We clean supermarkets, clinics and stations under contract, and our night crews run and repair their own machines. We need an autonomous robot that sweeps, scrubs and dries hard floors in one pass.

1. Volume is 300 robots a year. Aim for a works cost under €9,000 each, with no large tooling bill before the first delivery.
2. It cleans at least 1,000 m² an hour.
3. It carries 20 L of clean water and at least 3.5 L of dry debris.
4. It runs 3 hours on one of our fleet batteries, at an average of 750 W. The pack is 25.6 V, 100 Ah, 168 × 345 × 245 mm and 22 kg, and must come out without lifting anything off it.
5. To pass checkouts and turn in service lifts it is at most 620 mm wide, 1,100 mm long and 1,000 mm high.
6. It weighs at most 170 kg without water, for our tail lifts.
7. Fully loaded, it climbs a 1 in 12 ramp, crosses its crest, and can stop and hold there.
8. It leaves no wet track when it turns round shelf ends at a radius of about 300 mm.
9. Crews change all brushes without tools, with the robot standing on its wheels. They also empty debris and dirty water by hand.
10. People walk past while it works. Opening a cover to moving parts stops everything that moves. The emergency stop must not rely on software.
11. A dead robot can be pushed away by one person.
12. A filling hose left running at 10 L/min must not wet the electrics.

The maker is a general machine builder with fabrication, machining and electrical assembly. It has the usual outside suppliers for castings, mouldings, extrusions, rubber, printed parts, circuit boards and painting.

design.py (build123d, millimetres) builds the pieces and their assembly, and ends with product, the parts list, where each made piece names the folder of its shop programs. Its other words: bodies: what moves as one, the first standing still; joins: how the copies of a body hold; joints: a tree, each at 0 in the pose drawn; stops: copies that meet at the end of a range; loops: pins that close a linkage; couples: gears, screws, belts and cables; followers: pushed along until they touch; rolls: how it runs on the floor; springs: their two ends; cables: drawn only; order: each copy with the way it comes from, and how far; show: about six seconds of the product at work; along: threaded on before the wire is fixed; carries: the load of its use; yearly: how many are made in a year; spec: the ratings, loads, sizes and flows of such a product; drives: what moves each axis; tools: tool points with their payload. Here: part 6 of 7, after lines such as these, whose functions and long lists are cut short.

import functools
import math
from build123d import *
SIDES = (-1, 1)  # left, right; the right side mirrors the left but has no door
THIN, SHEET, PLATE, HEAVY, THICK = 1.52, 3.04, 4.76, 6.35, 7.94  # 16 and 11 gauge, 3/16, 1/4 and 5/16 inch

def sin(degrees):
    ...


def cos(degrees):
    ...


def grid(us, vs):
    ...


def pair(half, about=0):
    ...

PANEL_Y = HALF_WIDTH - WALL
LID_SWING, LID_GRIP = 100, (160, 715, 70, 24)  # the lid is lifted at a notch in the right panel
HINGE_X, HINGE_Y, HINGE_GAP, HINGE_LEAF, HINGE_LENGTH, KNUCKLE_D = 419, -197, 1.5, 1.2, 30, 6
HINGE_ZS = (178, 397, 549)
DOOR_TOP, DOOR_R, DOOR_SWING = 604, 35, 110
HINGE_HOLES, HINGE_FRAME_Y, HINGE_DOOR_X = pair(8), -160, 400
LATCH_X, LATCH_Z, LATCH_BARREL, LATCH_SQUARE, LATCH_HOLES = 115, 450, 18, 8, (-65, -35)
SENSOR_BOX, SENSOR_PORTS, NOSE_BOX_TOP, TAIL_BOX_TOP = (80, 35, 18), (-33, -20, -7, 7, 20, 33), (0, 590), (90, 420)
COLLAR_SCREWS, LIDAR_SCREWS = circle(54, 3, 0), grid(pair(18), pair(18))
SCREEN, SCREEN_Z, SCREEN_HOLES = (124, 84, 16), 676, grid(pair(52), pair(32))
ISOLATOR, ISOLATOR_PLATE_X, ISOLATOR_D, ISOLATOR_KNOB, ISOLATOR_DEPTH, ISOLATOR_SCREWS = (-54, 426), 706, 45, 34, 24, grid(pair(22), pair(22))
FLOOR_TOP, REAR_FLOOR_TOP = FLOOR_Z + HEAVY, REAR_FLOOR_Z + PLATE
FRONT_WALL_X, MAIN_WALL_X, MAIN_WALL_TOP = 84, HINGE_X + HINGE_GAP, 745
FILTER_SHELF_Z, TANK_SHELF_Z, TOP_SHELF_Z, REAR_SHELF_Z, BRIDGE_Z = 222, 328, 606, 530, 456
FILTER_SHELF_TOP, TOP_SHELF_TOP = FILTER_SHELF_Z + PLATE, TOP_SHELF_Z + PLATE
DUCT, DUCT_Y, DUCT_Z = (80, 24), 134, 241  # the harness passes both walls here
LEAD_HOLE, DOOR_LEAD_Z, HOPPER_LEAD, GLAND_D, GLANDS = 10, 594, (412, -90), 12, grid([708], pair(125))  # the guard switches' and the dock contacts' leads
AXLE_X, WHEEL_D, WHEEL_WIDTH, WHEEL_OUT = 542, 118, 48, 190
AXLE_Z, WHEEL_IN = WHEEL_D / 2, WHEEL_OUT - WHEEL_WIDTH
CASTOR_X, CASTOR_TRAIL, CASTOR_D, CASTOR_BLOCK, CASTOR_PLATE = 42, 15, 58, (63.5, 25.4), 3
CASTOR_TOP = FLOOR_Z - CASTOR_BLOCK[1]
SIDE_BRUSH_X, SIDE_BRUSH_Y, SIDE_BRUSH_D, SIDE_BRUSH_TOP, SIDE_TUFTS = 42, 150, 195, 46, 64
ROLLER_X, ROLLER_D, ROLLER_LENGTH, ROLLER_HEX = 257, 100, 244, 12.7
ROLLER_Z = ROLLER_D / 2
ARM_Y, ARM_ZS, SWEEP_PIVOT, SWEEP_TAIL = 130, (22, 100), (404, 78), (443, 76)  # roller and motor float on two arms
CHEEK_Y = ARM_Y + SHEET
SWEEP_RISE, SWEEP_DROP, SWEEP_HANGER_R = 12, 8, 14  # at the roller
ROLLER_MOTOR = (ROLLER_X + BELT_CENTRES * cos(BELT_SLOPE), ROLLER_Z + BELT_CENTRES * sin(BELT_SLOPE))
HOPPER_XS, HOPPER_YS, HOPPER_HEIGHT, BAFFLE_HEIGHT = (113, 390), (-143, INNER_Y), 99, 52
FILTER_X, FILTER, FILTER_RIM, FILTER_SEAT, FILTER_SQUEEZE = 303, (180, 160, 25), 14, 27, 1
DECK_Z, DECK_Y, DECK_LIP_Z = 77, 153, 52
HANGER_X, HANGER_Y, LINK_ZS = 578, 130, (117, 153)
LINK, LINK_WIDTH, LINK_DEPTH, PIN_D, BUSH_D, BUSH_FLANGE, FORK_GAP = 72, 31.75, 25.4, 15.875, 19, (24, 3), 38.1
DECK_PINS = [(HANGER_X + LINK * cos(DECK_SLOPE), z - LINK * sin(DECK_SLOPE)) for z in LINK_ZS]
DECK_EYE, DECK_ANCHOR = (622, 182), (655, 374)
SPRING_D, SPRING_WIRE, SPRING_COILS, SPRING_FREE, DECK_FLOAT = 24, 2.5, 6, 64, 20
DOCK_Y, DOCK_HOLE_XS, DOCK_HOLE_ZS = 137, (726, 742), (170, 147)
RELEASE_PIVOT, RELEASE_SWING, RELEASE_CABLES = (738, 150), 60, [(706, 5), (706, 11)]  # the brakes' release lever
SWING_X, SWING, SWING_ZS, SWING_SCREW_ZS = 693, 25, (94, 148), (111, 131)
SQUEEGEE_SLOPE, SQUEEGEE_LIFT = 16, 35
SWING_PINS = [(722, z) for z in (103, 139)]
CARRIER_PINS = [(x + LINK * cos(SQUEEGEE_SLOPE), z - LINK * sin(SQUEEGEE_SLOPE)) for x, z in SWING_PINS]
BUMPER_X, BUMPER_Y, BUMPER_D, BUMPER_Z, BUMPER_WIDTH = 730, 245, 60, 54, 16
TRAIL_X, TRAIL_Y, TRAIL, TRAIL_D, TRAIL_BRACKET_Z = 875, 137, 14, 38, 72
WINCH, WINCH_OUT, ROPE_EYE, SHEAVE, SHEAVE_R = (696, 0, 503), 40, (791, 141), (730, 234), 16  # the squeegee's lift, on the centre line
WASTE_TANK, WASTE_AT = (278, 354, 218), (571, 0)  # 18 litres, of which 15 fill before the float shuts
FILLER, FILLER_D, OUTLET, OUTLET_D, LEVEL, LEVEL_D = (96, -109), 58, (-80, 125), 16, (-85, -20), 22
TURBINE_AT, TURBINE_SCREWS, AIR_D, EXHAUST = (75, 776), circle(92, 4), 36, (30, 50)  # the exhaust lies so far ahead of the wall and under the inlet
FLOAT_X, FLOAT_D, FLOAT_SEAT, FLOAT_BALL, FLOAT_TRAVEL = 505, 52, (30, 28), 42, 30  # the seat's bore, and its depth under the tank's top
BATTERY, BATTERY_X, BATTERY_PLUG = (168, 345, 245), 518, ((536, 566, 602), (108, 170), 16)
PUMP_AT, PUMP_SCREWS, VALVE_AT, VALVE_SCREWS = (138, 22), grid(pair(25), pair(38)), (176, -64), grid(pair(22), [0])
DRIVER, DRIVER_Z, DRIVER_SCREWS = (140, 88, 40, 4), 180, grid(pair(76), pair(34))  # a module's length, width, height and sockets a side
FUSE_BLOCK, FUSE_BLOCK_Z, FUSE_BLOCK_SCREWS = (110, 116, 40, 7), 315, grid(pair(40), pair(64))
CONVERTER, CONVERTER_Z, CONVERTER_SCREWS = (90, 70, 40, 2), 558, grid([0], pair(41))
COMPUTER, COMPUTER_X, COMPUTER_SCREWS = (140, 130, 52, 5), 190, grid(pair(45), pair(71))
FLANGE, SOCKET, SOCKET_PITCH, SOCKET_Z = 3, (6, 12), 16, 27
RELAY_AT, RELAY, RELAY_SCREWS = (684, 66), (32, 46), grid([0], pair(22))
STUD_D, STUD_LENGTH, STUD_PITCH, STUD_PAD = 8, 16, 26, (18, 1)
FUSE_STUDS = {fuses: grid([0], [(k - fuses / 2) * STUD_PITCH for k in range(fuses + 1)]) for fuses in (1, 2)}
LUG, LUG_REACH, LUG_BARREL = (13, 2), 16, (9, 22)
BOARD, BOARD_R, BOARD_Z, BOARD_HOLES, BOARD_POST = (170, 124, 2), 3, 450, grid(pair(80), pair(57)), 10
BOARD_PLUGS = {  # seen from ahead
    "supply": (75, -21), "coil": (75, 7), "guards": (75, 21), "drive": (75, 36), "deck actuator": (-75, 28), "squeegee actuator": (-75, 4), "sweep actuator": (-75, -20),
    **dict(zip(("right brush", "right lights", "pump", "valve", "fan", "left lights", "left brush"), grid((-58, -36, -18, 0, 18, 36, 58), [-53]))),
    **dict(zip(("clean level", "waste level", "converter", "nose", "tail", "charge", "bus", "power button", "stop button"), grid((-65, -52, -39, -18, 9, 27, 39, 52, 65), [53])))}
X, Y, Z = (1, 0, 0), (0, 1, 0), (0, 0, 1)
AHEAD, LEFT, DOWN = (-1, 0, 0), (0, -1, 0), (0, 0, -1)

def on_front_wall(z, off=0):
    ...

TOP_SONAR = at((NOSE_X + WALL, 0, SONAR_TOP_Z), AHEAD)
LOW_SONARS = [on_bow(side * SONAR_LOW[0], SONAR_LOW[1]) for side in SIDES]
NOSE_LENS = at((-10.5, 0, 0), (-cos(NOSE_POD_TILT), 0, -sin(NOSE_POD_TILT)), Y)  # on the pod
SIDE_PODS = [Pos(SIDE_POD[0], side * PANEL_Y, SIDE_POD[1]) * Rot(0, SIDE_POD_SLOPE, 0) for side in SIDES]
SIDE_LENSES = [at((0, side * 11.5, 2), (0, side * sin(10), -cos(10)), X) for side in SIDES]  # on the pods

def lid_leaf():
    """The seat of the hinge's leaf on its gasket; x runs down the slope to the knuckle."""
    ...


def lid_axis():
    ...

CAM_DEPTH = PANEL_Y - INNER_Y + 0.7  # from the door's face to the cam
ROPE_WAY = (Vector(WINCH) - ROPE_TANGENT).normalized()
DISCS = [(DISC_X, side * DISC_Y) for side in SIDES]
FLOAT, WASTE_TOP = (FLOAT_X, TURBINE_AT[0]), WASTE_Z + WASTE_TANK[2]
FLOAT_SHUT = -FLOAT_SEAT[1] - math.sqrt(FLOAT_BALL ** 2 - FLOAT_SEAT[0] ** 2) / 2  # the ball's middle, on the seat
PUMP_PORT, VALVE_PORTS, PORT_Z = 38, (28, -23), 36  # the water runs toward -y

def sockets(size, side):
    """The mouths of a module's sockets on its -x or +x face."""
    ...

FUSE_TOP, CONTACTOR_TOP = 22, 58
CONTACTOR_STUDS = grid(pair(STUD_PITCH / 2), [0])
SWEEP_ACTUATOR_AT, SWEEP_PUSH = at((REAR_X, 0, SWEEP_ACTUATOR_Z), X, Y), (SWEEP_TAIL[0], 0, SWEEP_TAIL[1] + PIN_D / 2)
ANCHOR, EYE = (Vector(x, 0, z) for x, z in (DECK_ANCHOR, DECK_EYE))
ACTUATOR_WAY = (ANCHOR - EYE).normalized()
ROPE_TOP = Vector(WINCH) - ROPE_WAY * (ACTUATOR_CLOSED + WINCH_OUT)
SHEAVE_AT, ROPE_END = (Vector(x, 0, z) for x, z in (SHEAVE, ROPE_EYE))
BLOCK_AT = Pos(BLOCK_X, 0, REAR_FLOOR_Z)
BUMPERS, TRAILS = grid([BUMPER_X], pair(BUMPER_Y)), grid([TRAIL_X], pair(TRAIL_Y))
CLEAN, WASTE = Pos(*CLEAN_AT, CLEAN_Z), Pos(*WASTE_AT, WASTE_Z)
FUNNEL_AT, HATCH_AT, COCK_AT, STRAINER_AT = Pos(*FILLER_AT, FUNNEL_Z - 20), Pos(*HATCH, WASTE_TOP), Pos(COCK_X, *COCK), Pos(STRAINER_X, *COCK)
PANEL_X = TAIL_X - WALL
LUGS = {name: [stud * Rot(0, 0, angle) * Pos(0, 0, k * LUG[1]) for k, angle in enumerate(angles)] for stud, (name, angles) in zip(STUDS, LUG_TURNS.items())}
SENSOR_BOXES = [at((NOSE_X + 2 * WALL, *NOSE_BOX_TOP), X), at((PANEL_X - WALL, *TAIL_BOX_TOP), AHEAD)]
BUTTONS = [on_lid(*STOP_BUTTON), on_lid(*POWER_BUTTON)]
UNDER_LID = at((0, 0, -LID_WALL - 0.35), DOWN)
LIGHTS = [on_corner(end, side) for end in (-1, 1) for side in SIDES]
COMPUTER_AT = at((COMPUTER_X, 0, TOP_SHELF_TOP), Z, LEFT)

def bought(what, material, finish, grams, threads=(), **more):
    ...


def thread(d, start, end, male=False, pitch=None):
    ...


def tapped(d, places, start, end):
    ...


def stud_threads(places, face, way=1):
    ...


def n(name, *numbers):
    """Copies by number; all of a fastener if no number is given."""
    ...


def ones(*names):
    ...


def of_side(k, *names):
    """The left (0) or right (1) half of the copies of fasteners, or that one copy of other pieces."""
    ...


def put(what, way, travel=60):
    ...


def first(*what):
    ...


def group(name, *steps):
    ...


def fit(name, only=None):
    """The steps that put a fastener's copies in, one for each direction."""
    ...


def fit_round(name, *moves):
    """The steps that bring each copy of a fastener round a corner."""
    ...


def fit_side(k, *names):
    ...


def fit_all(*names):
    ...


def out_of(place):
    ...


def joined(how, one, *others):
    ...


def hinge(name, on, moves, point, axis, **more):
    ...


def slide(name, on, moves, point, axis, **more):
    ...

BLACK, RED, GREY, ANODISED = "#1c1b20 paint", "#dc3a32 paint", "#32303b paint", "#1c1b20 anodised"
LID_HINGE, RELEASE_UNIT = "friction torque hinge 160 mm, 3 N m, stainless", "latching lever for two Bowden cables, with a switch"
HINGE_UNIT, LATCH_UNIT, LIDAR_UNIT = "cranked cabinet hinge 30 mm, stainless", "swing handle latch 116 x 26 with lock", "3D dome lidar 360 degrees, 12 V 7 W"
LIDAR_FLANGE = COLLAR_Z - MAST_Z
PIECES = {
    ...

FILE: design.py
    "Level sensor": bought("ultrasonic level sensor 5 V, spin-weld flange", "HDPE", "black plastic", 20),
    "Suction turbine": bought("brushless bypass suction turbine with CAN driver, 24 V 250 W", "aluminium and steel", "zinc steel", 1400, tapped(5, TURBINE_SCREWS, 0, 10)),
    "Water pump": bought("diaphragm pump 24 V 12 W, 0.5 L/min", "PP and steel", "black plastic", 430),
    "Water valve": bought("solenoid valve 24 V 5 W, normally shut", "PP and steel", "white plastic", 110),
    "Clean tank strap": bought("webbing strap 25 mm with cam buckle, 1.2 m", "fabric", "black fabric", 60),
    "Recovery tank strap": bought("webbing strap 25 mm with cam buckle, 1.1 m", "fabric", "black fabric", 58),
    "Battery strap": bought("webbing strap 25 mm with cam buckle, 1.3 m", "fabric", "black fabric", 62),
    "Battery plug": bought("battery plug 120 A with charging and signal contacts", "PC", "red plastic", 120),
    "Cable lug": bought("tinned tubular cable lug M8, 90 degrees", "copper", "tin", 11),
    "Terminal nut": bought("serrated flange nut M8, class 8, zinc plated, DIN 6923", "steel", "zinc steel", 7.9, tapped(STUD_D, [(0, 0)], 0, 8)),
    "Terminal boot": bought("insulating boot for an M8 stud with one lug", "rubber EPDM", "red rubber", 6),
    "Double boot": bought("insulating boot for an M8 stud with two lugs", "rubber EPDM", "red rubber", 8),
    "Battery": bought("LiFePO4 battery 25.6 V 100 Ah with protection board and thermistor", "ABS", "#2a4a7a plastic", 22000),
    "Main fuse": bought("bolt-down fuse 100 A in its holder", "PBT-GF30", "black plastic", 70, stud_threads(FUSE_STUDS[1], FUSE_TOP)),
    "Branch fuse": bought("bolt-down fuses 30 A and 40 A in a holder with a common stud", "PBT-GF30", "black plastic", 105, stud_threads(FUSE_STUDS[2], FUSE_TOP)),
    "Contactor": bought("DC contactor 100 A, coil 24 V", "PBT-GF30", "black plastic", 380, stud_threads(CONTACTOR_STUDS, CONTACTOR_TOP)),
    "Charge relay": bought("power relay 70 A, normally open, coil 24 V 2 W, in a keyed socket", "PBT-GF30", "black plastic", 70),
    "Charger socket": bought("touch-proof two-pole charging socket 50 A with cap, flange mount", "PC", "black plastic", 45),
    "Charge contact": bought("sprung charging contact 40 A", "PBT-GF30", "black plastic", 60, tapped(4, grid(pair((DOCK_HOLE_XS[1] - DOCK_HOLE_XS[0]) / 2), [0]), 0, 22)),
    "Traction driver": bought("dual brushless motor driver 24 V, 2 x 30 A peak, two brake outputs, safe torque off, CAN", "aluminium", "aluminium", 620),
    "Fuse block": bought("fuse block 100 A, switched and permanent branches, minus bar and CAN hub", "PBT-GF30", "black plastic", 450),
    "Converter": bought("DC-DC converter 24 V to 12 V 10 A with enable input", "aluminium", "aluminium", 310),
    "Navigation computer": bought("fanless computer 12 V 40 W with inertial unit, radio, Ethernet, USB and CAN", "aluminium", ANODISED, 1300),
    "Board post": bought("hexagon standoff M3 x 10, male and female", "brass", "brass", 2, [thread(3, (0, 0, 0), (0, 0, -5), True), *tapped(3, [(0, 0)], BOARD_POST, BOARD_POST - 7)]),
    "Hinge frame leaf": bought(HINGE_UNIT, "stainless steel", "chrome", 19,
                               [thread(4, (HINGE_GAP, HINGE_FRAME_Y - HINGE_Y, z), (HINGE_GAP - 5.5, HINGE_FRAME_Y - HINGE_Y, z)) for z in HINGE_HOLES]),
    "Hinge door leaf": bought(HINGE_UNIT, "stainless steel", "chrome", 14),
    "Latch body": bought(LATCH_UNIT, "zinc", BLACK, 95, tapped(4, grid([0], LATCH_HOLES), 0, 5.5)),
    "Latch handle": bought(LATCH_UNIT, "zinc", BLACK, 90, tapped(5, [(0, 0)], 0.3 - CAM_DEPTH - PLATE, 0)),
    "Speaker": bought("speaker 40 mm, 8 ohm 2 W", "steel", "black plastic", 22),
    "Nose camera": bought("depth camera 36 x 15, USB", "PC", "black plastic", 25), "Side camera": bought("depth camera 62 x 13, USB", "PC", "black plastic", 18),
    "Ultrasonic sensor": bought("ultrasonic range sensor 17 mm, 5 V", "PBT-GF30", "#a9abb4 plastic", 10),
    "Infrared eye": bought("infrared range sensor 10 mm, 5 V", "PC", "black plastic", 3),
    "Cliff sensor": bought("infrared cliff sensor 10 mm with 45 degree head, 5 V", "PC", "black plastic", 5),
    "Dock receiver": bought("infrared docking beacon receiver 10 mm, 5 V", "PC", "black plastic", 3),
    "Sensor box": bought("passive sensor distribution box, 7 ports and a 12-pole socket, IP67", "PC", "black plastic", 60),
    "Loom plug": bought("keyed push-pull plug, 12 poles, IP67", "PA6-GF30", "black plastic", 10),
    "Guard switch": bought("coded magnetic safety switch 24 V 2 A, shut within 10 mm of its magnet", "PBT-GF30", "red plastic", 20),
    "Guard magnet": bought("coded magnet for a safety switch", "PBT-GF30", "red plastic", 12),
    "Light strip": bought("LED light bar 244 mm with diffuser, 24 V 2 W", "PC", "#fff0c8 plastic", 14),
    "Touch screen": bought("5 inch touch screen, 12 V 4 W", "ABS", "black plastic", 210, tapped(4, SCREEN_HOLES, 0, 8)),
    "Isolator": bought("flange-mounted battery isolator switch 100 A, M8 studs", "PA6-GF30", "red plastic", 140, stud_threads(FUSE_STUDS[1], -ISOLATOR_DEPTH, -1)),
    "Lid hinge leaf": bought(LID_HINGE, "stainless steel", BLACK, 120), "Tail hinge leaf": bought(LID_HINGE, "stainless steel", BLACK, 150),
    "Hinge gasket": bought("self-adhesive gasket 160 x 13 x 1 for the torque hinge", "rubber EPDM", "black rubber", 2),
    "Lidar": bought(LIDAR_UNIT, "aluminium", ANODISED, 210, tapped(3, LIDAR_SCREWS, 0, 8) + tapped(3, COLLAR_SCREWS, LIDAR_FLANGE, LIDAR_FLANGE - 8)),
    "Lidar window": bought(LIDAR_UNIT, "PC", "#4f8fd0 plastic", 15),
    "Emergency stop button": bought("emergency stop button 22 mm, twist release, 2 NC", "PA6", "#a01420 plastic", 35, [thread(22, (0, 0, -12), (0, 0, 0), True, 1.5)]),
    "Power button": bought("sealed push button 16 mm, 2 NO", "stainless steel", BLACK, 18, [thread(16, (0, 0, -12), (0, 0, 0), True, 1)]),
    "Button gasket": bought("panel gasket for a 22 mm button", "rubber NBR", "black rubber", 0.2),
    "Switch nut": bought("panel nut M22 x 1.5", "PA6-GF30", "black plastic", 2, [thread(22, (0, 0, 0), (0, 0, 4), False, 1.5)]),
    "Button nut": bought("panel nut M16 x 1", "brass", "chrome", 4, [thread(16, (0, 0, 0), (0, 0, 4), False, 1)]),
    "Lid pad": bought("self-adhesive rubber pad 24 x 8 x 3", "rubber EPDM", "black rubber", 0.7),
    "Aerial": bought("adhesive stub aerial, 4G and Wi-Fi", "ABS", "black plastic", 15),
}

NAMES = ("left", "right")
OUT = (LEFT, Y)
MAGNETS = (n("Disc magnet", 1, 2, 3), n("Disc magnet", 4, 5, 6))
BRUSH_MAGNETS = (n("Side magnet", 1, 2, 3), n("Side magnet", 4, 5, 6))
BODIES = {
    "frame": ["Front floor-1"],
    "castor fork": ones("Castor fork"), "castor wheel": ones("Castor wheel"),
    "sweep carriage": ones("Box cheek", "Left sweep arm", "Idler cheek", "Idler stud", "Idler nut", "Roller motor", "Roller belt", "Belt cover") + n("Cross shaft", 3, 4)
    + [copy for name in ("Idler dowel", "Roller housing", "Roller bearing outer") for copy in n(name, 1, 2)]
    + [copy for name in ("Arm screw, thread lock", "Roller housing screw, thread lock", "Roller motor screw, thread lock", "Belt cover screw, thread lock") for copy in n(name)],
    "sweep rod": ones("Sweep actuator rod"), "filter": ones("Dust filter"), "float": ones("Float ball"), "brake release": ones("Brake release lever"), "cock": ones("Cock lever"),
    "lead block": ones("Lead block shell"), "rope sheave": ones("Rope sheave"),
    "lid": ones("Lid", "Lid hinge leaf", "Hinge gasket", "Aerial", "Button gasket", "Emergency stop button", "Power button", "Switch nut", "Button nut") + n("Lid leaf screw") + n("Lid leaf washer") + n("Lid leaf nut")
    + ["Cleat-2", "Stay washer-4", "Lid stay screw-1"],
    "sweep roller": ones("Roller shaft", "Sweep roller", "Roller pulley", "Roller set screw, thread lock") + n("Roller bearing inner", 1, 2),
    "roller motor": ones("Roller motor shaft", "Motor pulley", "Motor set screw, thread lock"),
    "hopper": ones("Hopper body", "Hopper deflector", "Hopper handle", "Hopper bar") + n("Hopper end", 1, 2) + n("Hopper baffle", 1, 2) + ["Guard magnet-2"] + n("Guard magnet screw") + n("Guard magnet nut"),
    **{name: n("Link", k + 1) + n("Bush", *range(4 * k + 1, 4 * k + 5)) for k, name in enumerate(("lower deck link", "upper deck link", "lower squeegee link", "upper squeegee link"))},
    "deck": ones("Scrub deck", "Deck clevis pin", "Pin clip") + n("Deck pin screw, thread lock") + n("Disc motor screw, thread lock") + n("Jet nut, thread lock")
    + [copy for name in ("Tower cheek", "Deck upright", "Disc motor", "Water jet", "Link pin") for copy in n(name, 1, 2)],
    "plunger": ones("Spring plunger", "Plunger washer", "Plunger screw, thread lock", "Plunger clevis pin") + n("Pin clip", 3),
    "squeegee actuator": n("Lift actuator", 2), "deck actuator": n("Lift actuator", 1), "deck rod": n("Actuator rod", 1), "squeegee rod": n("Actuator rod", 2),
    "swing arm": ones("Swing block") + n("Swing cheek", 1, 2) + n("Bush", 17, 18) + n("Link pin", 3, 4) + n("Swing cheek screw, thread lock") + n("Swing pin screw, thread lock"),
    "squeegee": ones("Squeegee bar", "Squeegee carrier", "Front channel wall", "Front squeegee rubber", "Front band", "Rear channel wall", "Rear squeegee rubber", "Rear band", "Suction port", "Hose cuff", "Rope thimble")
    + n("Link pin", 5, 6) + ["Deck clevis pin-2", "Pin clip-2"]
    + [copy for name in ("Carrier cheek", "Squeegee stud", "Carrier nut", "Rope spacer", "Bumper sleeve", "Trail bracket", "Trail stem", "Star knob") for copy in n(name, 1, 2)]
    + [copy for name in ("Carrier pin screw, thread lock", "Front band screw", "Rear band screw", "Bumper bolt", "Bumper washer", "Bumper nut", "Trail nut") for copy in n(name)],
    "door": ones("Door", "Door skirt", "Door stile", "Latch body", "Speaker", "Door stay screw", "Cleat", "Guard magnet") + ["Stay washer-2"] + n("Hinge door leaf", 1, 2, 3) + n("Door leaf screw") + n("Latch screw"),
    "latch": ones("Latch handle", "Latch cam", "Cam washer", "Cam screw, thread lock"),
}
for k, side in enumerate(NAMES):
    BODIES[f"{side} wheel"] = (of_side(k, "Wheel shaft", "Traction output", "Gear key", "Hub key", "Wheel hub", "Wheel rim", "Tyre", "Hub washer", "Hub screw, thread lock", "Wheel bolt, thread lock")
                               + n("Axle bearing inner", 2 * k + 1, 2 * k + 2))
    BODIES[f"{side} side brush"] = of_side(k, "Side brush motor shaft", "Brush spindle", "Side brush", "Side brush plate", "Spindle set screw, thread lock", "Side drive screw, thread lock") + BRUSH_MAGNETS[k]
    BODIES[f"{side} disc"] = (of_side(k, "Disc motor shaft", "Disc hub", "Disc brush", "Disc brush plate", "Disc washer", "Disc hub screw, thread lock", "Disc drive screw, thread lock")
                              + MAGNETS[k])
    BODIES[f"{side} bumper"] = of_side(k, "Bumper roller")
    BODIES[f"{side} trail fork"] = of_side(k, "Trail fork")
    BODIES[f"{side} trail wheel"] = of_side(k, "Trail wheel")

BUSH_HOSTS = [f"Link-{k // 4 + 1}" for k in range(16)] + ["Swing block-1"] * 2 + ["Plunger guide-1"] * 2 + n("Sweep hanger", 1, 2)
GROMMET_WALLS = ["Front wall"] * 2 + ["Main wall"] * 2 + ["Front wall"] + ["Top shelf"] * 2 + ["Rear floor"] * 2
STRAPPED = [("Clean tank strap", "Clean water tank"), ("Recovery tank strap", "Recovery tank")]
ALL_LUGS = [name for name, lugs in LUGS.items() for _ in lugs]
LUG_COPIES = {name: [f"Cable lug-{k}" for k, stud in enumerate(ALL_LUGS, 1) if stud == name] for name in LUGS}
BOOTS = {name: f"{boot}-{k}" for count, boot in ((1, "Terminal boot"), (2, "Double boot")) for k, name in enumerate([name for name in LUGS if len(LUGS[name]) == count], 1)}
FRAMES = ones("Left side frame", "Right side frame")
JOINS = [
    # MIG fillets on the steel frame and deck; TIG on the stainless hopper and squeegee; spin and hot-plate welds on the tanks
    *joined("weld", "Front floor-1", "Main wall-1", "Front wall-1", "Guard hanger-1", *n("Sweep hanger", 1, 2)), *joined("weld", "Spill dam-1", "Top shelf-1", "Main wall-1", FRAMES[0]),
    *joined("weld", "Main wall-1", "Filter shelf-1", "Tank shelf-1", "Top shelf-1", "Rear floor-1", "Rear shelf-1", *n("Axle bracket", 1, 2)),
    *joined("weld", "Front wall-1", "Filter shelf-1", "Tank shelf-1", "Top shelf-1"),
    *joined("weld", "Rear floor-1", *n("Axle bracket", 1, 2), *n("Link hanger", 1, 2), *n("Dock bracket", 1, 2), *n("Battery stop", 1, 2, 3, 4)),
    *[join for frame in FRAMES for join in joined("weld", frame, *ones("Front floor", "Front wall", "Main wall", "Top shelf", "Rear floor", "Rear shelf", "Lift bridge"))],
    *joined("weld", "Post rib-1", *ones("Rear floor", "Lift bridge", "Rear shelf", "Isolator plate")), *joined("weld", "Lift bridge-1", "Plunger guide-1"), *joined("weld", "Rear shelf-1", *n("Actuator lug", 1, 2)),
    *joined("weld", "Filter housing-1", *ones("Filter shelf", "Filter end", "Lower filter seat", "Upper filter seat")),
    *[join for side in n("Box side", 1, 2) for join in joined("weld", side, "Box wall-1", "Ramp wall-1")],
    *[join for end in n("Hopper end", 1, 2) for join in joined("weld", end, *ones("Hopper body", "Hopper deflector", "Hopper bar"))],
    *joined("weld", "Hopper body-1", *n("Hopper baffle", 1, 2)), *joined("weld", "Hopper end-1", "Hopper handle-1"),
    *joined("weld", "Scrub deck-1", *n("Tower cheek", 1, 2), *n("Deck upright", 1, 2)), *joined("weld", "Squeegee carrier-1", *n("Carrier cheek", 1, 2)),
    *joined("weld", "Squeegee bar-1", *ones("Front channel wall", "Rear channel wall", "Suction port"), *n("Squeegee stud", 1, 2), *n("Trail bracket", 1, 2)),
    *joined("weld", "Clean water tank-1", *ones("Tank outlet", "Level sensor")),
    *joined("weld", "Recovery tank-1", *ones("Hatch neck", "Float valve", "Inlet pipe", "Drain elbow"), "Level sensor-2"),
    *joined("snap", "Pipe grommet-1", "Clean water tank-1"), *joined("snap", "Pipe grommet-2", "Top shelf-1"), *joined("press", "Filler neck-1", *n("Pipe grommet", 1, 2)),
    *joined("clamp", "Air coupling-1", "Suction turbine-1", "Float valve-1"), *joined("clamp", "Hose cuff-1", "Suction port-1"), *joined("clamp", "Hose cuff-2", "Inlet pipe-1"),
    *joined("clamp", "Drain cuff-1", "Drain elbow-1"), *joined("clamp", "Drain hose clip-1", "Drain cuff-2"), *joined("press", "Drain cuff-2", "Drain plug-1"),
    *[join for name, boot in BOOTS.items() for join in joined("press", boot, *LUG_COPIES[name])], *joined("press", "Battery-1", "Battery plug-1"),
    *[[f"Sensor box-{k}", f"Loom plug-{k}", "press"] for k in (1, 2)],
    *joined("press", "Front floor-1", *n("Nose dowel", 1, 2)), *joined("press", "Left sweep arm-1", "Idler stud-1", *n("Idler dowel", 1, 2)), *joined("press", "Swing post-1", *ones("Swing stop", "Post dowel")),
    *[[f"Bush-{k + 1}", host, "press"] for k, host in enumerate(BUSH_HOSTS)],
    *joined("press", "Roller shaft-1", "Sweep roller-1"),  # a push fit by hand; the hexagon carries the torque
    *[join for k in (1, 2) for join in (
        *joined("press", f"Wheel shaft-{k}", *n("Axle bearing inner", 2 * k - 1, 2 * k)), *joined("press", f"Axle housing-{k}", f"Axle seal-{k}"),
        *joined("press", f"Roller housing-{k}", f"Roller bearing outer-{k}"), *joined("overmould", f"Tyre-{k}", f"Wheel rim-{k}"))],
    *[join for k, magnets in enumerate(MAGNETS, 1) for join in joined("glue", f"Disc hub-{k}", *magnets) + joined("magnet", f"Disc brush plate-{k}", *magnets)],  # potted in epoxy
    *[join for k, magnets in enumerate(BRUSH_MAGNETS, 1) for join in joined("glue", f"Brush spindle-{k}", *magnets) + joined("magnet", f"Side brush plate-{k}", *magnets)],  # the same
    *[[f"Grommet-{k + 1}", f"{wall}-1", "snap"] for k, wall in enumerate(GROMMET_WALLS)], *joined("snap", "Lead grommet-1", "Front wall-1"), *joined("snap", "Lead grommet-2", "Filter shelf-1"),
    *joined("press", "Filter shelf-1", "Hose bush-1"),
    *[[f"{strap}-{k}", f"{load}-1", "tie"] for strap, load in STRAPPED for k in (1, 2)], *joined("tie", "Battery strap-1", "Battery-1"),  # buckled round load and shelf
    *joined("glue", "Nose panel-1", "Nose skirt-1"),  # methacrylate adhesive, which fills the lap's play
    *joined("glue", "Nose panel-1", *n("Nose cleat", 3, 4), *n("Light bezel", 1, 2)), *joined("glue", "Nose skirt-1", *n("Nose cleat", 1, 2)),  # solvent cement
    *joined("glue", "Tail panel-1", "Tail skirt-1", *n("Light bezel", 3, 4)), *joined("glue", "Door-1", *ones("Door skirt", "Door stile", "Cleat")),  # solvent cement
    *joined("glue", "Left panel-1", "Left skirt-1"), *joined("glue", "Right panel-1", "Right skirt-1"), *joined("glue", "Lid-1", "Cleat-2"),  # solvent cement
    *joined("glue", "Tail panel-1", "Hinge plate-1"), *joined("glue", "Door-1", *ones("Speaker", "Guard magnet")),  # epoxy
    *joined("glue", "Nose panel-1", "Ultrasonic sensor-1", "Sensor box-1"), *joined("glue", "Nose skirt-1", *n("Ultrasonic sensor", 2, 3), *n("Infrared eye", 1, 2)),  # sealant
    *joined("glue", "Tail panel-1", "Sensor box-2"), *joined("glue", "Tail skirt-1", "Dock receiver-1", *n("Ultrasonic sensor", 4, 5), *n("Cliff sensor", 1, 2)),  # sealant
    *[[f"Light bezel-{k}", f"Light strip-{k}", "glue"] for k in (1, 2, 3, 4)], *joined("glue", "Overflow pipe-1", "Spill dam-1", FRAMES[1]),  # sealant
    *joined("glue", "Nose pod-1", "Nose camera-1"), *joined("glue", "Left pod-1", "Side camera-1"), *joined("glue", "Right pod-1", "Side camera-2"),  # sealant
    *joined("glue", "Lid-1", "Aerial-1", "Hinge gasket-1"), *joined("glue", "Filter shelf-1", "Hopper seal-1"),  # self-adhesive
    *joined("glue", FRAMES[0], *n("Lid pad", 1, 2)), *joined("glue", FRAMES[1], *n("Lid pad", 3, 4), "Air gasket-1"),  # self-adhesive
]

SQUEEGEE_SWEEP = SQUEEGEE_SLOPE + math.degrees(math.asin(SQUEEGEE_LIFT / LINK - sin(SQUEEGEE_SLOPE)))
DECK_STROKE, ROPE_STROKE = 34, 22
LIFT_FORCE = 190  # newtons that the 500 N lift actuators give at the board's current limit

SWEEP_STROKES = [travel * (SWEEP_TAIL[0] - SWEEP_PIVOT[0]) / (SWEEP_PIVOT[0] - ROLLER_X) for travel in (-SWEEP_DROP, SWEEP_RISE)]
SWEEP_ANGLES = [math.degrees(math.asin(stroke / (SWEEP_TAIL[0] - SWEEP_PIVOT[0]))) for stroke in SWEEP_STROKES]
JOINTS = [
    *[hinge(f"{side} wheel", "frame", f"{side} wheel", (AXLE_X, way * (WHEEL_IN + WHEEL_WIDTH / 2), AXLE_Z), LEFT) for side, way in zip(NAMES, SIDES)],
    hinge("castor swivel", "frame", "castor fork", (CASTOR_X, 0, CASTOR_TOP), Z),
    hinge("castor wheel", "castor fork", "castor wheel", (CASTOR_X, -CASTOR_TRAIL, CASTOR_D / 2), X),
    *[hinge(f"{side} side brush", "frame", f"{side} side brush", (SIDE_BRUSH_X, way * SIDE_BRUSH_Y, FLOOR_TOP), (0, 0, way)) for side, way in zip(NAMES, SIDES)],
    hinge("sweep float", "frame", "sweep carriage", (SWEEP_PIVOT[0], 0, SWEEP_PIVOT[1]), Y, range=SWEEP_ANGLES),
    slide("sweep lift", "frame", "sweep rod", SWEEP_PUSH, DOWN, range=SWEEP_STROKES),  # under 0 it lets the roller's own weight press on the floor
    hinge("roller motor", "sweep carriage", "roller motor", (ROLLER_MOTOR[0], CHEEK_Y, ROLLER_MOTOR[1]), LEFT),
    hinge("sweep roller", "sweep carriage", "sweep roller", (ROLLER_X, 0, ROLLER_Z), LEFT),
    hinge("upper deck link", "frame", "upper deck link", (HANGER_X, 0, LINK_ZS[1]), LEFT),
    hinge("lower deck link", "frame", "lower deck link", (HANGER_X, 0, LINK_ZS[0]), LEFT),
    hinge("deck pivot", "upper deck link", "deck", (DECK_PINS[1][0], 0, DECK_PINS[1][1]), LEFT),
    slide("deck float", "frame", "plunger", (DECK_ANCHOR[0], 0, BRIDGE_Z), Z, range=[0, DECK_FLOAT]),
    hinge("deck actuator pivot", "plunger", "deck actuator", ANCHOR, LEFT),
    slide("deck lift", "deck actuator", "deck rod", EYE, ACTUATOR_WAY, range=[-DECK_FLOAT, DECK_STROKE]),  # under 0 it presses the discs down through the spring
    *[hinge(f"{side} disc", "deck", f"{side} disc", (*disc, DECK_Z), (0, 0, way)) for side, way, disc in zip(NAMES, SIDES, DISCS)],
    hinge("squeegee swing", "frame", "swing arm", (SWING_X, 0, sum(SWING_ZS) / 2), Z, range=[-SWING, SWING]),
    hinge("squeegee actuator pivot", "frame", "squeegee actuator", WINCH, LEFT, range=[-2, 2], slack=True),  # it hangs on its pin, in line with the rope
    slide("squeegee lift", "squeegee actuator", "squeegee rod", ROPE_TOP, ROPE_WAY, range=[0, ROPE_STROKE]),  # the rod goes 15 further out to slacken the rope
    hinge("lead block", "frame", "lead block", BLOCK_AT.position, Z, slack=True),  # it turns freely after the rope, by 31 degrees at full swing
    hinge("rope sheave", "lead block", "rope sheave", SHEAVE_AT, LEFT),
    hinge("upper squeegee link", "swing arm", "upper squeegee link", (SWING_PINS[1][0], 0, SWING_PINS[1][1]), LEFT),
    hinge("lower squeegee link", "swing arm", "lower squeegee link", (SWING_PINS[0][0], 0, SWING_PINS[0][1]), LEFT),
    hinge("squeegee pivot", "upper squeegee link", "squeegee", (CARRIER_PINS[1][0], 0, CARRIER_PINS[1][1]), LEFT),
    *[hinge(f"{side} bumper", "squeegee", f"{side} bumper", (*place, BUMPER_Z), Z) for side, place in zip(NAMES, BUMPERS)],
    *[hinge(f"{side} trail swivel", "squeegee", f"{side} trail fork", (*place, TRAIL_BRACKET_Z), Z) for side, place in zip(NAMES, TRAILS)],
    *[hinge(f"{side} trail wheel", f"{side} trail fork", f"{side} trail wheel", (x + TRAIL, y, TRAIL_D / 2), LEFT) for side, (x, y) in zip(NAMES, TRAILS)],
    hinge("lid", "frame", "lid", lid_axis(), Y, range=[0, LID_SWING], holds_by=["Tail hinge leaf-1", "Lid hinge leaf-1"]),  # open, it ends on its wire rope
    hinge("brake release", "frame", "brake release", (RELEASE_PIVOT[0], DOCK_Y + HEAVY, RELEASE_PIVOT[1]), Y, range=[0, RELEASE_SWING], holds_by=["Brake release base-1", "Brake release lever-1"]),
    hinge("cock", "frame", "cock", COCK_AT.position, Y, range=[-90, 90], holds_by=["Tank cock-1", "Cock lever-1"]),  # shut, feed and drain
    slide("float", "frame", "float", (*FLOAT, WASTE_TOP + FLOAT_SHUT), Z, range=[0, FLOAT_TRAVEL], holds_by="load"),
    slide("filter", "frame", "filter", (FILTER_X, 0, FILTER_SHELF_TOP + FILTER_SEAT), LEFT, range=[0, 290], after={"latch": 90, "door": DOOR_SWING}, comes_out=True, holds_by=["Dust filter-1", "Lower filter seat-1"]),
    hinge("door", "frame", "door", (HINGE_X, HINGE_Y, HINGE_ZS[1]), Z, range=[0, DOOR_SWING], after={"latch": 90}, holds_by="hand"),  # open, it ends on its wire rope
    hinge("latch", "door", "latch", (LATCH_X, -PANEL_Y, LATCH_Z), LEFT, range=[0, 90], holds_by=["Latch body-1", "Latch handle-1"]),
    slide("hopper", "frame", "hopper", (sum(HOPPER_XS) / 2, 0, FLOOR_TOP), LEFT, range=[0, 385], after={"latch": 90, "door": DOOR_SWING}, comes_out=True),
]


def bushed(k):
    """A link with its bushes, and the pins that go between cheeks."""
    pins = n("Link pin", k, k + 2) if k > 2 else n("Link pin", k)
    return group(f"link {k}", first(f"Link-{k}"), put(n("Bush", 4 * k - 3, 4 * k - 1), LEFT, 20), put(n("Bush", 4 * k - 2, 4 * k), Y, 20), put(pins, Y))


def axle(k):
    """One traction drive, from the gear motor out to the tyre."""
    (shaft, housing, seal, gear_key, hub_key, hub, rim, tyre), way = of_side(k, "Wheel shaft", "Axle housing", "Axle seal", "Gear key", "Hub key", "Wheel hub", "Wheel rim", "Tyre"), OUT[k]
    inner, outer = ([f"Axle bearing inner-{i}", f"Axle bearing outer-{i}"] for i in (2 * k + 1, 2 * k + 2))
    return [group(f"axle {k + 1}", first(shaft), put(inner, OUT[1 - k], 80), put(outer, way, 80), put(housing, way, 100), put(f"Pilot ring-{k + 1}", OUT[1 - k], 80), put(seal, way, 70), put([gear_key, hub_key], Z, 20)),
            put(of_side(k, "Traction motor", "Traction output"), DOWN, 240), put(f"@axle {k + 1}", way, 180), *fit_side(k, "Axle bolt, thread lock"),
            put(hub, way), *fit_side(k, "Hub washer", "Hub screw, thread lock"),
            group(f"wheel {k + 1}", first(rim), put(tyre, way)), put(f"@wheel {k + 1}", way), *fit_side(k, "Wheel bolt, thread lock")]


def housed(k):
    """A roller bearing in its housing, screwed to its cheek."""
    return [group(f"roller bearing {k + 1}", first(f"Roller housing-{k + 1}"), put(of_side(k, "Roller bearing inner", "Roller bearing outer"), OUT[1 - k], 20)),
            put(f"@roller bearing {k + 1}", OUT[k]), *fit_side(k, "Roller housing screw, thread lock")]


def strapped(*straps):
    return [{"put": [copy], "in_place": "tied"} for copy in straps]


def lit(k):
    return [put(f"{name}-{k}", out_of(LIGHTS[k - 1])) for name in ("Light bezel", "Light strip")]


def made_up(name):
    """A stud's lugs and nut, and then its boot; they come in through the empty battery bay."""
    k, off = list(LUGS).index(name), [40 * part for part in out_of(LUGS[name][0])]
    return [{"put": [copy], "path": [off, [-110, 0, 0], [0, 330, 0]]} for copy in (*LUG_COPIES[name], f"Terminal nut-{k + 1}", BOOTS[name])]


def pinned(pin, clip, way=Z):
    return [put(pin, Y, 55), put(f"Pin clip-{clip}", way, 12)]


ORDER = [
    group("filter housing", first("Filter housing-1"), put(ones("Lower filter seat", "Upper filter seat"), LEFT, 180), put("Filter end-1", Y), put("Filter shelf-1", DOWN)),
    first("Front floor-1"), put("Main wall-1", X), put("@filter housing", AHEAD, 430), put("Tank shelf-1", AHEAD, 430), put("Front wall-1", AHEAD, 100), put("Top shelf-1", LEFT, 390), put(n("Sweep hanger", 1, 2) + ["Guard hanger-1"], DOWN),
    group("rear floor", first("Rear floor-1"), put([copy for name in ("Axle bracket", "Link hanger", "Dock bracket") for copy in n(name, 1, 2)], DOWN), put(n("Battery stop", 1, 2, 3, 4), Z)),
    put("@rear floor", X), put(FRAMES[1], Y),
    group("bridge", first("Lift bridge-1"), put("Plunger guide-1", Z)), put("@bridge", LEFT, 380),
    group("rear shelf", first("Rear shelf-1"), put(n("Actuator lug", 1, 2), DOWN)), put("@rear shelf", LEFT, 380), put("Post rib-1", X), put("Isolator plate-1", X), put(FRAMES[0], LEFT),
    put("Spill dam-1", Z, 210), put("Overflow pipe-1", Y, 230), put(n("Nose dowel", 1, 2), Z, 20), put("Lead grommet-1", AHEAD, 20), put(["Lead grommet-2", "Hose bush-1"], Z, 20),
    {"put": ["Guard switch-1"], "path": [[0, 0, -10], [0, -60, 0]]}, put("Guard switch-2", LEFT, 100), *fit("Guard switch screw, thread lock"),
    put(n("Grommet", 1, 2, 5), AHEAD, 20), put(n("Grommet", 3, 4), X, 20), put(n("Grommet", 6, 7, 8, 9), Z, 20), put("Bush-19", DOWN, 20), put("Bush-20", Z, 20), put("Bush-21", LEFT, 20), put("Bush-22", Y, 20),
    put(ones("Sweep actuator", "Sweep actuator rod"), X, 320), *fit("Sweep actuator screw, thread lock"), put(n("Hopper rail", 1, 2), Z, 20), *fit("Rail screw"),
    *axle(0), *axle(1),
    put("Castor block-1", DOWN), put(ones("Castor plate", "Castor fork", "Castor wheel"), DOWN), *fit("Castor bolt"), *[put(nut, DOWN, 11) for nut in n("Castor nut")],
    *[put(of_side(k, "Side brush gearbox", "Side brush motor", "Side brush motor shaft"), Z, 30) for k in (0, 1)], *fit("Side motor screw, thread lock"),
    group("drive arm", first("Box cheek-1"), *housed(1), put("Roller shaft-1", LEFT, 310), put("Cross shaft-4", LEFT), *fit("Arm screw, thread lock", n("Arm screw, thread lock", 4))),
    group("sweep box", first("Box wall-1"), put("Box side-1", LEFT), put("Ramp wall-1", X), put("Box side-2", Y), put("Front flap-1", AHEAD), put("Flap strip-1", AHEAD), *fit("Flap screw, thread lock"),
          put("Rear flap-1", DOWN, 110), put("Ramp strip-1", Z), *fit("Ramp screw, thread lock"), put("@drive arm", Y, 290)),
    put("@sweep box", DOWN, 120), *fit("Box screw, thread lock"), put("Cross shaft-3", LEFT, 340),
    group("left arm", first("Left sweep arm-1"), put("Idler stud-1", Y, 20), put(n("Idler dowel", 1, 2), LEFT, 20)),
    {"put": ["@left arm"], "path": [[0, -15, 0], [0, 0, -110]]}, *fit("Arm screw, thread lock", n("Arm screw, thread lock", 1, 2, 3)),
    {"put": ones("Roller motor", "Roller motor shaft"), "path": [[0, -30, 0], [0, 0, -110]]}, *fit("Roller motor screw, thread lock"),
    put(ones("Roller pulley", "Motor pulley"), Y), *fit_all("Roller set screw, thread lock", "Motor set screw, thread lock"),
    {"put": ["Roller belt-1"], "in_place": "wound"},  # laid on with the motor slid in, which is then drawn back to tension it
    put("Belt cover-1", Y), *fit("Belt cover screw, thread lock"),
    put("Right sweep guard-1", DOWN, 120), put(n("Belt guard", 1, 2), DOWN, 120), *fit("Guard screw, thread lock"),
    put("Sweep roller-1", LEFT, 320), group("idler", first("Idler cheek-1"), *housed(0)), put("@idler", LEFT, 70), {"put": ["Idler nut-1"], "path": [[0, -11, 0], [-15, 0, 0], [0, -45, 0]]},
    put("Left sweep guard-1", LEFT, 45), put(n("Guard thumb screw", 1, 2), LEFT, 35),
    group("plunger", first("Spring plunger-1"), put("Deck spring-1", Z, 100)), put("@plunger", DOWN, 95), put("Plunger washer-1", Z, 70), put("Plunger screw, thread lock-1", Z, 70),
    {"put": ones("Lift actuator", "Actuator rod"), "path": [list(ACTUATOR_WAY * -170), [200, 0, 0]]}, *pinned("Plunger clevis pin-1", 3),
    bushed(1), bushed(2),
    group("deck", first("Scrub deck-1"), put(n("Tower cheek", 1, 2) + n("Deck upright", 1, 2), Z), put("@link 2", AHEAD, 100), put("@link 1", AHEAD, 100), *fit("Deck pin screw, thread lock"),
          put(n("Cross shaft", 1, 2), Y, 170), put(n("Shaft spacer", 1, 2), LEFT, 120), put(n("Shaft spacer", 3, 4), Y, 120), put(n("Water jet", 1, 2), Z, 20), *fit("Jet nut, thread lock")),
    put("@deck", X, 200), *fit_all("Hanger washer", "Hanger bolt, thread lock"), *pinned("Deck clevis pin-1", 1),
    *[{"put": of_side(k, "Disc motor", "Disc motor shaft"), "path": [[0, 0, 32], [160, 0, 0]]} for k in (0, 1)], *fit("Disc motor screw, thread lock"),
    *[step for k in (0, 1) for step in (group(f"disc hub {k + 1}", first(f"Disc hub-{k + 1}"), put(MAGNETS[k], DOWN, 20), *fit_side(k, "Disc drive screw, thread lock")), put(f"@disc hub {k + 1}", DOWN))],
    *fit_all("Disc washer", "Disc hub screw, thread lock"), *[put(of_side(k, "Disc brush", "Disc brush plate"), DOWN) for k in (0, 1)],
    bushed(3), bushed(4),
    group("carrier", first("Squeegee carrier-1"), put(n("Carrier cheek", 1, 2), Z), put(n("Rope spacer", 1, 2), Z, 20), put("Rope thimble-1", Z, 20), *pinned("Deck clevis pin-2", 2)),
    group("post", first("Swing post-1"), put("Swing stop-1", X), put("Post dowel-1", Z, 20)),
    group("swing arm", first("Swing block-1"), put("Bush-17", DOWN, 20), put("Bush-18", Z, 20), put("Swing cheek-1", LEFT), put("Swing cheek-2", Y), *fit("Swing cheek screw, thread lock"),
          put("@link 3", X), put("@link 4", X), *fit("Swing pin screw, thread lock"), put("@carrier", X), *fit("Carrier pin screw, thread lock"), put("@post", Z, 80), *fit_all("Post washer", "Post screw, thread lock")),
    {"put": ["@swing arm"], "path": [[0, 0, -36], [120, 0, 0]]}, *fit("Post bolt, thread lock"),
    {"put": ones("Lead block stem", "Lead block shell", "Rope sheave"), "path": [[0, 0, -12], [60, 0, 0]]}, put("Lead block nut-1", Z, 20),
    put(ones("Brake release base", "Brake release lever"), Y), *fit("Release screw"), put(n("Charge contact", 1, 2), X), *fit("Contact screw"),
    {"put": ["Hopper seal-1"], "path": [[0, 0, -20], [0, -385, 0]]},
    group("hopper", first("Hopper body-1"), put(n("Hopper baffle", 1, 2), Z, 110), put("Hopper end-1", LEFT), put(ones("Hopper deflector", "Hopper bar"), Z), put("Hopper end-2", Y),
          put("Hopper handle-1", LEFT), put("Guard magnet-2", X, 20), *fit_all("Guard magnet screw", "Guard magnet nut")), put("@hopper", LEFT, 385),
    {"put": ["Water pump-1"], "path": [[15, 0, 0], [0, -270, 0]]}, put("Water valve-1", LEFT, 150), *[put(screw, Z, 130) for screw in n("Pump screw")],
    group("cock", first(*ones("Tank cock", "Cock lever")), put(ones("Strainer", "Strainer bowl"), X, 30)), {"put": ["@cock"], "path": [[11, 0, 0], [0, -130, 0]]}, *fit("Cock screw"),
    put("Dust fan-1", LEFT, 260), put(n("Blower screw"), Z, 70), put("Dust filter-1", LEFT, 290),
    group("door", first("Door-1"), put("Door skirt-1", LEFT), put(ones("Door stile", "Speaker", "Cleat", "Guard magnet"), Y), put(ones("Latch body", "Latch handle"), LEFT), *fit("Latch screw"),
          *[put([f"Hinge frame leaf-{k}", f"Hinge door leaf-{k}"], X) for k in (1, 2, 3)], *fit("Door leaf screw"), put("Stay washer-2", Y), *fit("Door stay screw")),
    put("@door", LEFT, 200), *fit("Frame leaf screw"), {"put": ["Latch cam-1"], "path": [[0, 20, 0], [20, 0, 0], [0, 380, 0]]}, *fit_all("Cam washer", "Cam screw, thread lock"),
    *[{"put": [copy], "path": [[0, 0, -14], [0, 380, 0]]} for copy in ones("Stay washer", "Frame stay screw")],
    group("clean tank", first("Clean water tank-1"), put(ones("Pipe grommet", "Level sensor"), Z), put("Tank outlet-1", DOWN)),
    put("@clean tank", Y, 380), *strapped(*n("Clean tank strap", 1, 2)), put("Pipe grommet-2", Z), put("Filler neck-1", Z, 230), put("Filler cap-1", Z),
    put(ones("Main fuse", "Branch fuse", "Contactor"), X, 120), put("Charge relay-1", X), *fit_round("Switchgear screw", (0, 0, 90), (120, 0, 0)),
    put(ones("Isolator", "Charger socket"), X), *fit_all("Isolator screw", "Charger socket screw"), *[step for name in LUGS for step in made_up(name)],
    put(n("Cable gland", 1, 2), Z, 20), put(n("Gland nut", 1, 2), DOWN, 10),
    put("Battery-1", Y, 370), *strapped("Battery strap-1"), put("Battery plug-1", X, 170),
    put(["Lift actuator-2", "Actuator rod-2"], X), *pinned("Lug clevis pin-1", 4, X),
    put("Air gasket-1", LEFT), put("Suction turbine-1", AHEAD), *fit("Turbine screw"), put("Air coupling-1", X), put("Cooling fan-1", LEFT), *fit_all("Fan washer", "Fan screw"),
    group("mast", first("Lidar mast-1"), put(ones("Lidar", "Lidar window"), Z), *fit("Lidar screw")), put("@mast", X), *fit_all("Mast washer", "Mast screw"),
    group("recovery tank", first("Recovery tank-1"), put(ones("Float valve", "Float cage", "Float ball"), Z, 110), put(["Hatch neck-1", "Level sensor-2"], Z), put("Hatch cap-1", Z),
          put(ones("Inlet pipe", "Drain elbow"), DOWN, 220)),
    put("@recovery tank", X, 310), *strapped(*n("Recovery tank strap", 1, 2)),
    put(ones("Traction driver", "Fuse block", "Converter"), AHEAD, 90), *fit("Module screw, thread lock"), put(n("Board post", 1, 2, 3, 4), AHEAD), put("Cleaning board-1", AHEAD), *fit("Board screw"),
    put("Navigation computer-1", Z), *fit("Computer screw"),
    group("nose", first("Nose panel-1"), put("Nose skirt-1", AHEAD, 100), put(n("Nose cleat", 1, 2, 3, 4) + ["Sensor box-1"], X), put("Nose pod-1", AHEAD), *fit("Nose pod screw"),
          put("Nose camera-1", out_of(NOSE_LENS)), *[put(f"Ultrasonic sensor-{k + 1}", out_of(place)) for k, place in enumerate([TOP_SONAR, *LOW_SONARS])],
          put(n("Infrared eye", 1, 2), AHEAD), *lit(1), *lit(2)),
    {"put": ["@nose"], "path": [[0, 0, 10], [-120, 0, 0]]}, *fit_all("Top cleat washer", "Top cleat screw"), put("Loom plug-1", Z, 130),
    *[step for k in (0, 1) for step in (group(f"brush spindle {k + 1}", first(f"Brush spindle-{k + 1}"), put(BRUSH_MAGNETS[k], DOWN, 20), *fit_side(k, "Side drive screw, thread lock")),
                                        put(f"@brush spindle {k + 1}", DOWN))],
    *fit_round("Spindle set screw, thread lock", (110, 0, 0), (0, 0, -110)),
    *[put(of_side(k, "Side brush", "Side brush plate"), DOWN) for k in (0, 1)],
    *[group(f"{side} side", first(f"{side} panel-1"), put(f"{side} skirt-1", way)) for side, way in zip(("Left", "Right"), OUT)],
    {"put": ["@Left side"], "path": [[0, -1, 0], [3, 0, 0], [0, -60, 0]]}, put("@Right side", Y),
    group("tail", first("Tail panel-1"), put("Tail skirt-1", X, 140), put("Left pod-1", LEFT), put("Right pod-1", Y), *fit("Side pod screw"),
          *[put(f"Side camera-{k + 1}", out_of(SIDE_PODS[k] * SIDE_LENSES[k]), 20) for k in (0, 1)], *lit(3), *lit(4),
          put(ones("Touch screen", "Drain hose clip"), X), *fit_all("Screen screw", "Clip screw"), put(["Hinge plate-1", "Sensor box-2"], AHEAD), put("Loom plug-2", Z, 20),
          put(n("Ultrasonic sensor", 4, 5) + n("Cliff sensor", 1, 2) + ["Dock receiver-1"], X, 30)),
    put("@tail", X, 200), put(["Hose cuff-2", "Drain cuff-1"], DOWN, 30), put("Drain cuff-2", Z), put("Drain plug-1", Z),
    *fit_all("Panel screw", "Skirt screw"),
    put(n("Lid pad", 1, 2), LEFT), put(n("Lid pad", 3, 4), Y),
    put("Lidar collar-1", Z), *fit("Collar screw"),
    group("lid", first("Lid-1"), put("Hinge gasket-1", out_of(lid_leaf())), put(ones("Lid hinge leaf", "Tail hinge leaf"), X), *fit_all("Lid leaf screw", "Lid leaf washer", "Lid leaf nut"), put("Aerial-1", Z), put("Button gasket-1", out_of(BUTTONS[0])),
          *[step for button, nut, place in zip(ones("Emergency stop button", "Power button"), ones("Switch nut", "Button nut"), BUTTONS)
            for step in (put(button, out_of(place)), put(nut, out_of(place * UNDER_LID), 40))],
          put("Cleat-2", DOWN), put("Stay washer-4", DOWN), *fit("Lid stay screw")),
    put("Stay washer-3", X, 20), *fit("Frame stay screw", n("Frame stay screw", 2)), put("@lid", Z, 200), *fit("Tail leaf screw"),
    group("squeegee", first("Squeegee bar-1"), put(ones("Front channel wall", "Rear channel wall"), DOWN), put(ones("Suction port") + n("Squeegee stud", 1, 2) + n("Trail bracket", 1, 2), Z),
          *[put(copy, DOWN) for copy in ones("Front squeegee rubber", "Front band", "Rear squeegee rubber", "Rear band")], *fit_all("Front band screw", "Rear band screw", "Bumper bolt"),
          put(n("Bumper sleeve", 1, 2), Z), put(n("Bumper roller", 1, 2), Z), *fit_all("Bumper washer", "Bumper nut"),
          *[step for k in (0, 1) for step in (group(f"trail wheel {k + 1}", first(*of_side(k, "Trail stem", "Trail fork", "Trail wheel")), put(f"Trail nut-{k + 1}", Z, 30)), put(f"@trail wheel {k + 1}", DOWN))],
          put(n("Star knob", 1, 2), Z), put("Hose cuff-1", Z)),
    put("@squeegee", DOWN, 90), put(n("Carrier nut", 1, 2), Z, 30),
]

# ================================================================ cables and hoses
BEND = 3.5  # least radius, in diameters
TRUNK_X, PLUG_X, ATTIC_Z = FRONT_WALL_X - SOCKET_Z, 44, 757  # planes that the harness runs in: on the modules, over the board, under the lid
LOW, HIGH = pair(5, DUCT_Z)  # the two rows in the ducts
PLUS, POWER, SIGNAL, HOSE = "red rubber", "black rubber", "grey rubber", "#d8e4ea rubber"
WATER_X, WATER_Z = VALVE_AT[0], FILTER_SHELF_TOP + PORT_Z
POLE_X, POLE_Z, DECK_TOP = BATTERY_PLUG[0][-1], REAR_FLOOR_TOP + BATTERY[2] + BATTERY_PLUG[2] / 2, TOP_SHELF_TOP + SOCKET_Z
POLES = {name: (POLE_X, y, POLE_Z) for name, y in (("dock minus", 114), ("minus", 126), ("plus", 140), ("charger minus", 153), ("signal", 163))}
WASTE_LEVEL = WASTE * Pos(*LEVEL, WASTE_TANK[2])
ROPE_WRAP = [SHEAVE_AT + Vector(-cos(angle), 0, -sin(angle)) * SHEAVE_R for angle in (3, 16, 29, 42)]


def lead(d, finish, *runs):
    """A cable along runs of (body, corners), its bends rounded; it hangs free from one run to the next."""
    marks = []
    for body, corners in runs:
        points = [Vector(c) for c in corners]
        legs = [b - a for a, b in zip(points, points[1:])]
        reach = [0, *[math.tan(math.radians(a.get_angle(b)) / 2) for a, b in zip(legs, legs[1:])], 0]
        room = [0.98 * leg.length / max(a + b, 0.01) for leg, a, b in zip(legs, reach, reach[1:])]
        radii = [0, *[min(BEND * d, a, b) for a, b in zip(room, room[1:])], 0]
        for k, way in enumerate(leg.normalized() for leg in legs):
            marks += [[body, list(points[i] + way * (sign * radii[i] * reach[i])), list(way)] for i, sign in ((k, 1), (k + 1, -1))]
    return {"d": d, "finish": finish, "through": marks}


def wire(d, finish, *corners):
    return lead(d, finish, ("frame", corners))


def spot(place, *local):
    return tuple((place * Pos(*local)).position)


def lug(name, k=0, z=None):
    """The mouth of a lug's barrel, or the point over it at z."""
    mouth = spot(LUGS[name][k], LUG_REACH, 0, LUG_BARREL[1])
    return mouth if z is None else (*mouth[:2], z)


def relay_pin(x, y, z=REAR_FLOOR_TOP + RELAY[1]):
    return RELAY_AT[0] + x, RELAY_AT[1] + y, z


def from_port(box, k, z):
    """Out of port k in the foot of the nose's (0) or the tail's (1) sensor box, down to z."""
    mouth = spot(SENSOR_BOXES[box], -SENSOR_BOX[1] - 4, SENSOR_PORTS[k], SENSOR_BOX[2] / 2)
    return [mouth, (*mouth[:2], z)]


def to_tail_sensor(k, z, place, d):
    """From port k to a sensor left of the middle: behind the post rib, under the tail panel's edge."""
    port, (x, y, high) = from_port(1, k, z), spot(place, 0, 0, -14)
    return wire(3, SIGNAL, *port, (PANEL_X - 3.5, port[0][1] - 30, z), (PANEL_X - 3.5, min(y + 22, -18), z), (x, y, z), (x, y, high - d / 2))


def from_dock(s):
    """From a dock contact up and a little forward through its gland, clear of the disc motor."""
    x, y = GLANDS[s > 0]
    return [(DOCK_HOLE_XS[0], y, DOCK_HOLE_ZS[0] + 11), (DOCK_HOLE_XS[0], y, 196), (x, y, 226), (x, y, 345)]


def from_module(size, z, k, y, x=TRUNK_X):
    """Out of socket k of a module on the front wall, sideways to y."""
    mouth = spot(on_front_wall(z), *sockets(size, -math.copysign(1, y))[k])
    return [mouth, (x, y, mouth[2])]


from_fuses = functools.partial(from_module, FUSE_BLOCK, FUSE_BLOCK_Z)
from_driver = functools.partial(from_module, DRIVER, DRIVER_Z)
from_converter = functools.partial(from_module, CONVERTER, CONVERTER_Z)


def from_board(plug, *onward, x=PLUG_X):
    """Out of a plug of the cleaning board, then across its face through places (y, z)."""
    start = spot(on_front_wall(BOARD_Z, BOARD_POST), *BOARD_PLUGS[plug], BOARD[2] + 1)
    return [start, (x, *start[1:]), *[(x, *place) for place in onward]]


def to_computer(k, y):
    mouth = spot(COMPUTER_AT, *sockets(COMPUTER, -math.copysign(1, y))[k])
    return [(mouth[0], y, mouth[2]), mouth]


def aft(y, z, x):
    """Up or down the front wall into a lane of the ducts, and along it to x."""
    return [(TRUNK_X, y, z), (x, y, z)]


def aloft(plug, y):
    """From the board up through the top shelf."""
    return [*from_board(plug, (y, 545)), (TRUNK_X, y, 585), (TRUNK_X, y, 680)]


def to_button(plug, d, finish, y, lane, button, depth):
    """Along the left edge to the tail, and in a loop across the lid's hinge."""
    return lead(d, finish, ("frame", [*aloft(plug, y), (290, lane, 735), (410, lane, ATTIC_Z), (690, lane, ATTIC_Z), (712, lane + 25, ATTIC_Z), (712, lane + 45, ATTIC_Z)]),
                ("lid", [spot(button, 0, 24, depth), spot(button, 0, 9, depth)]))
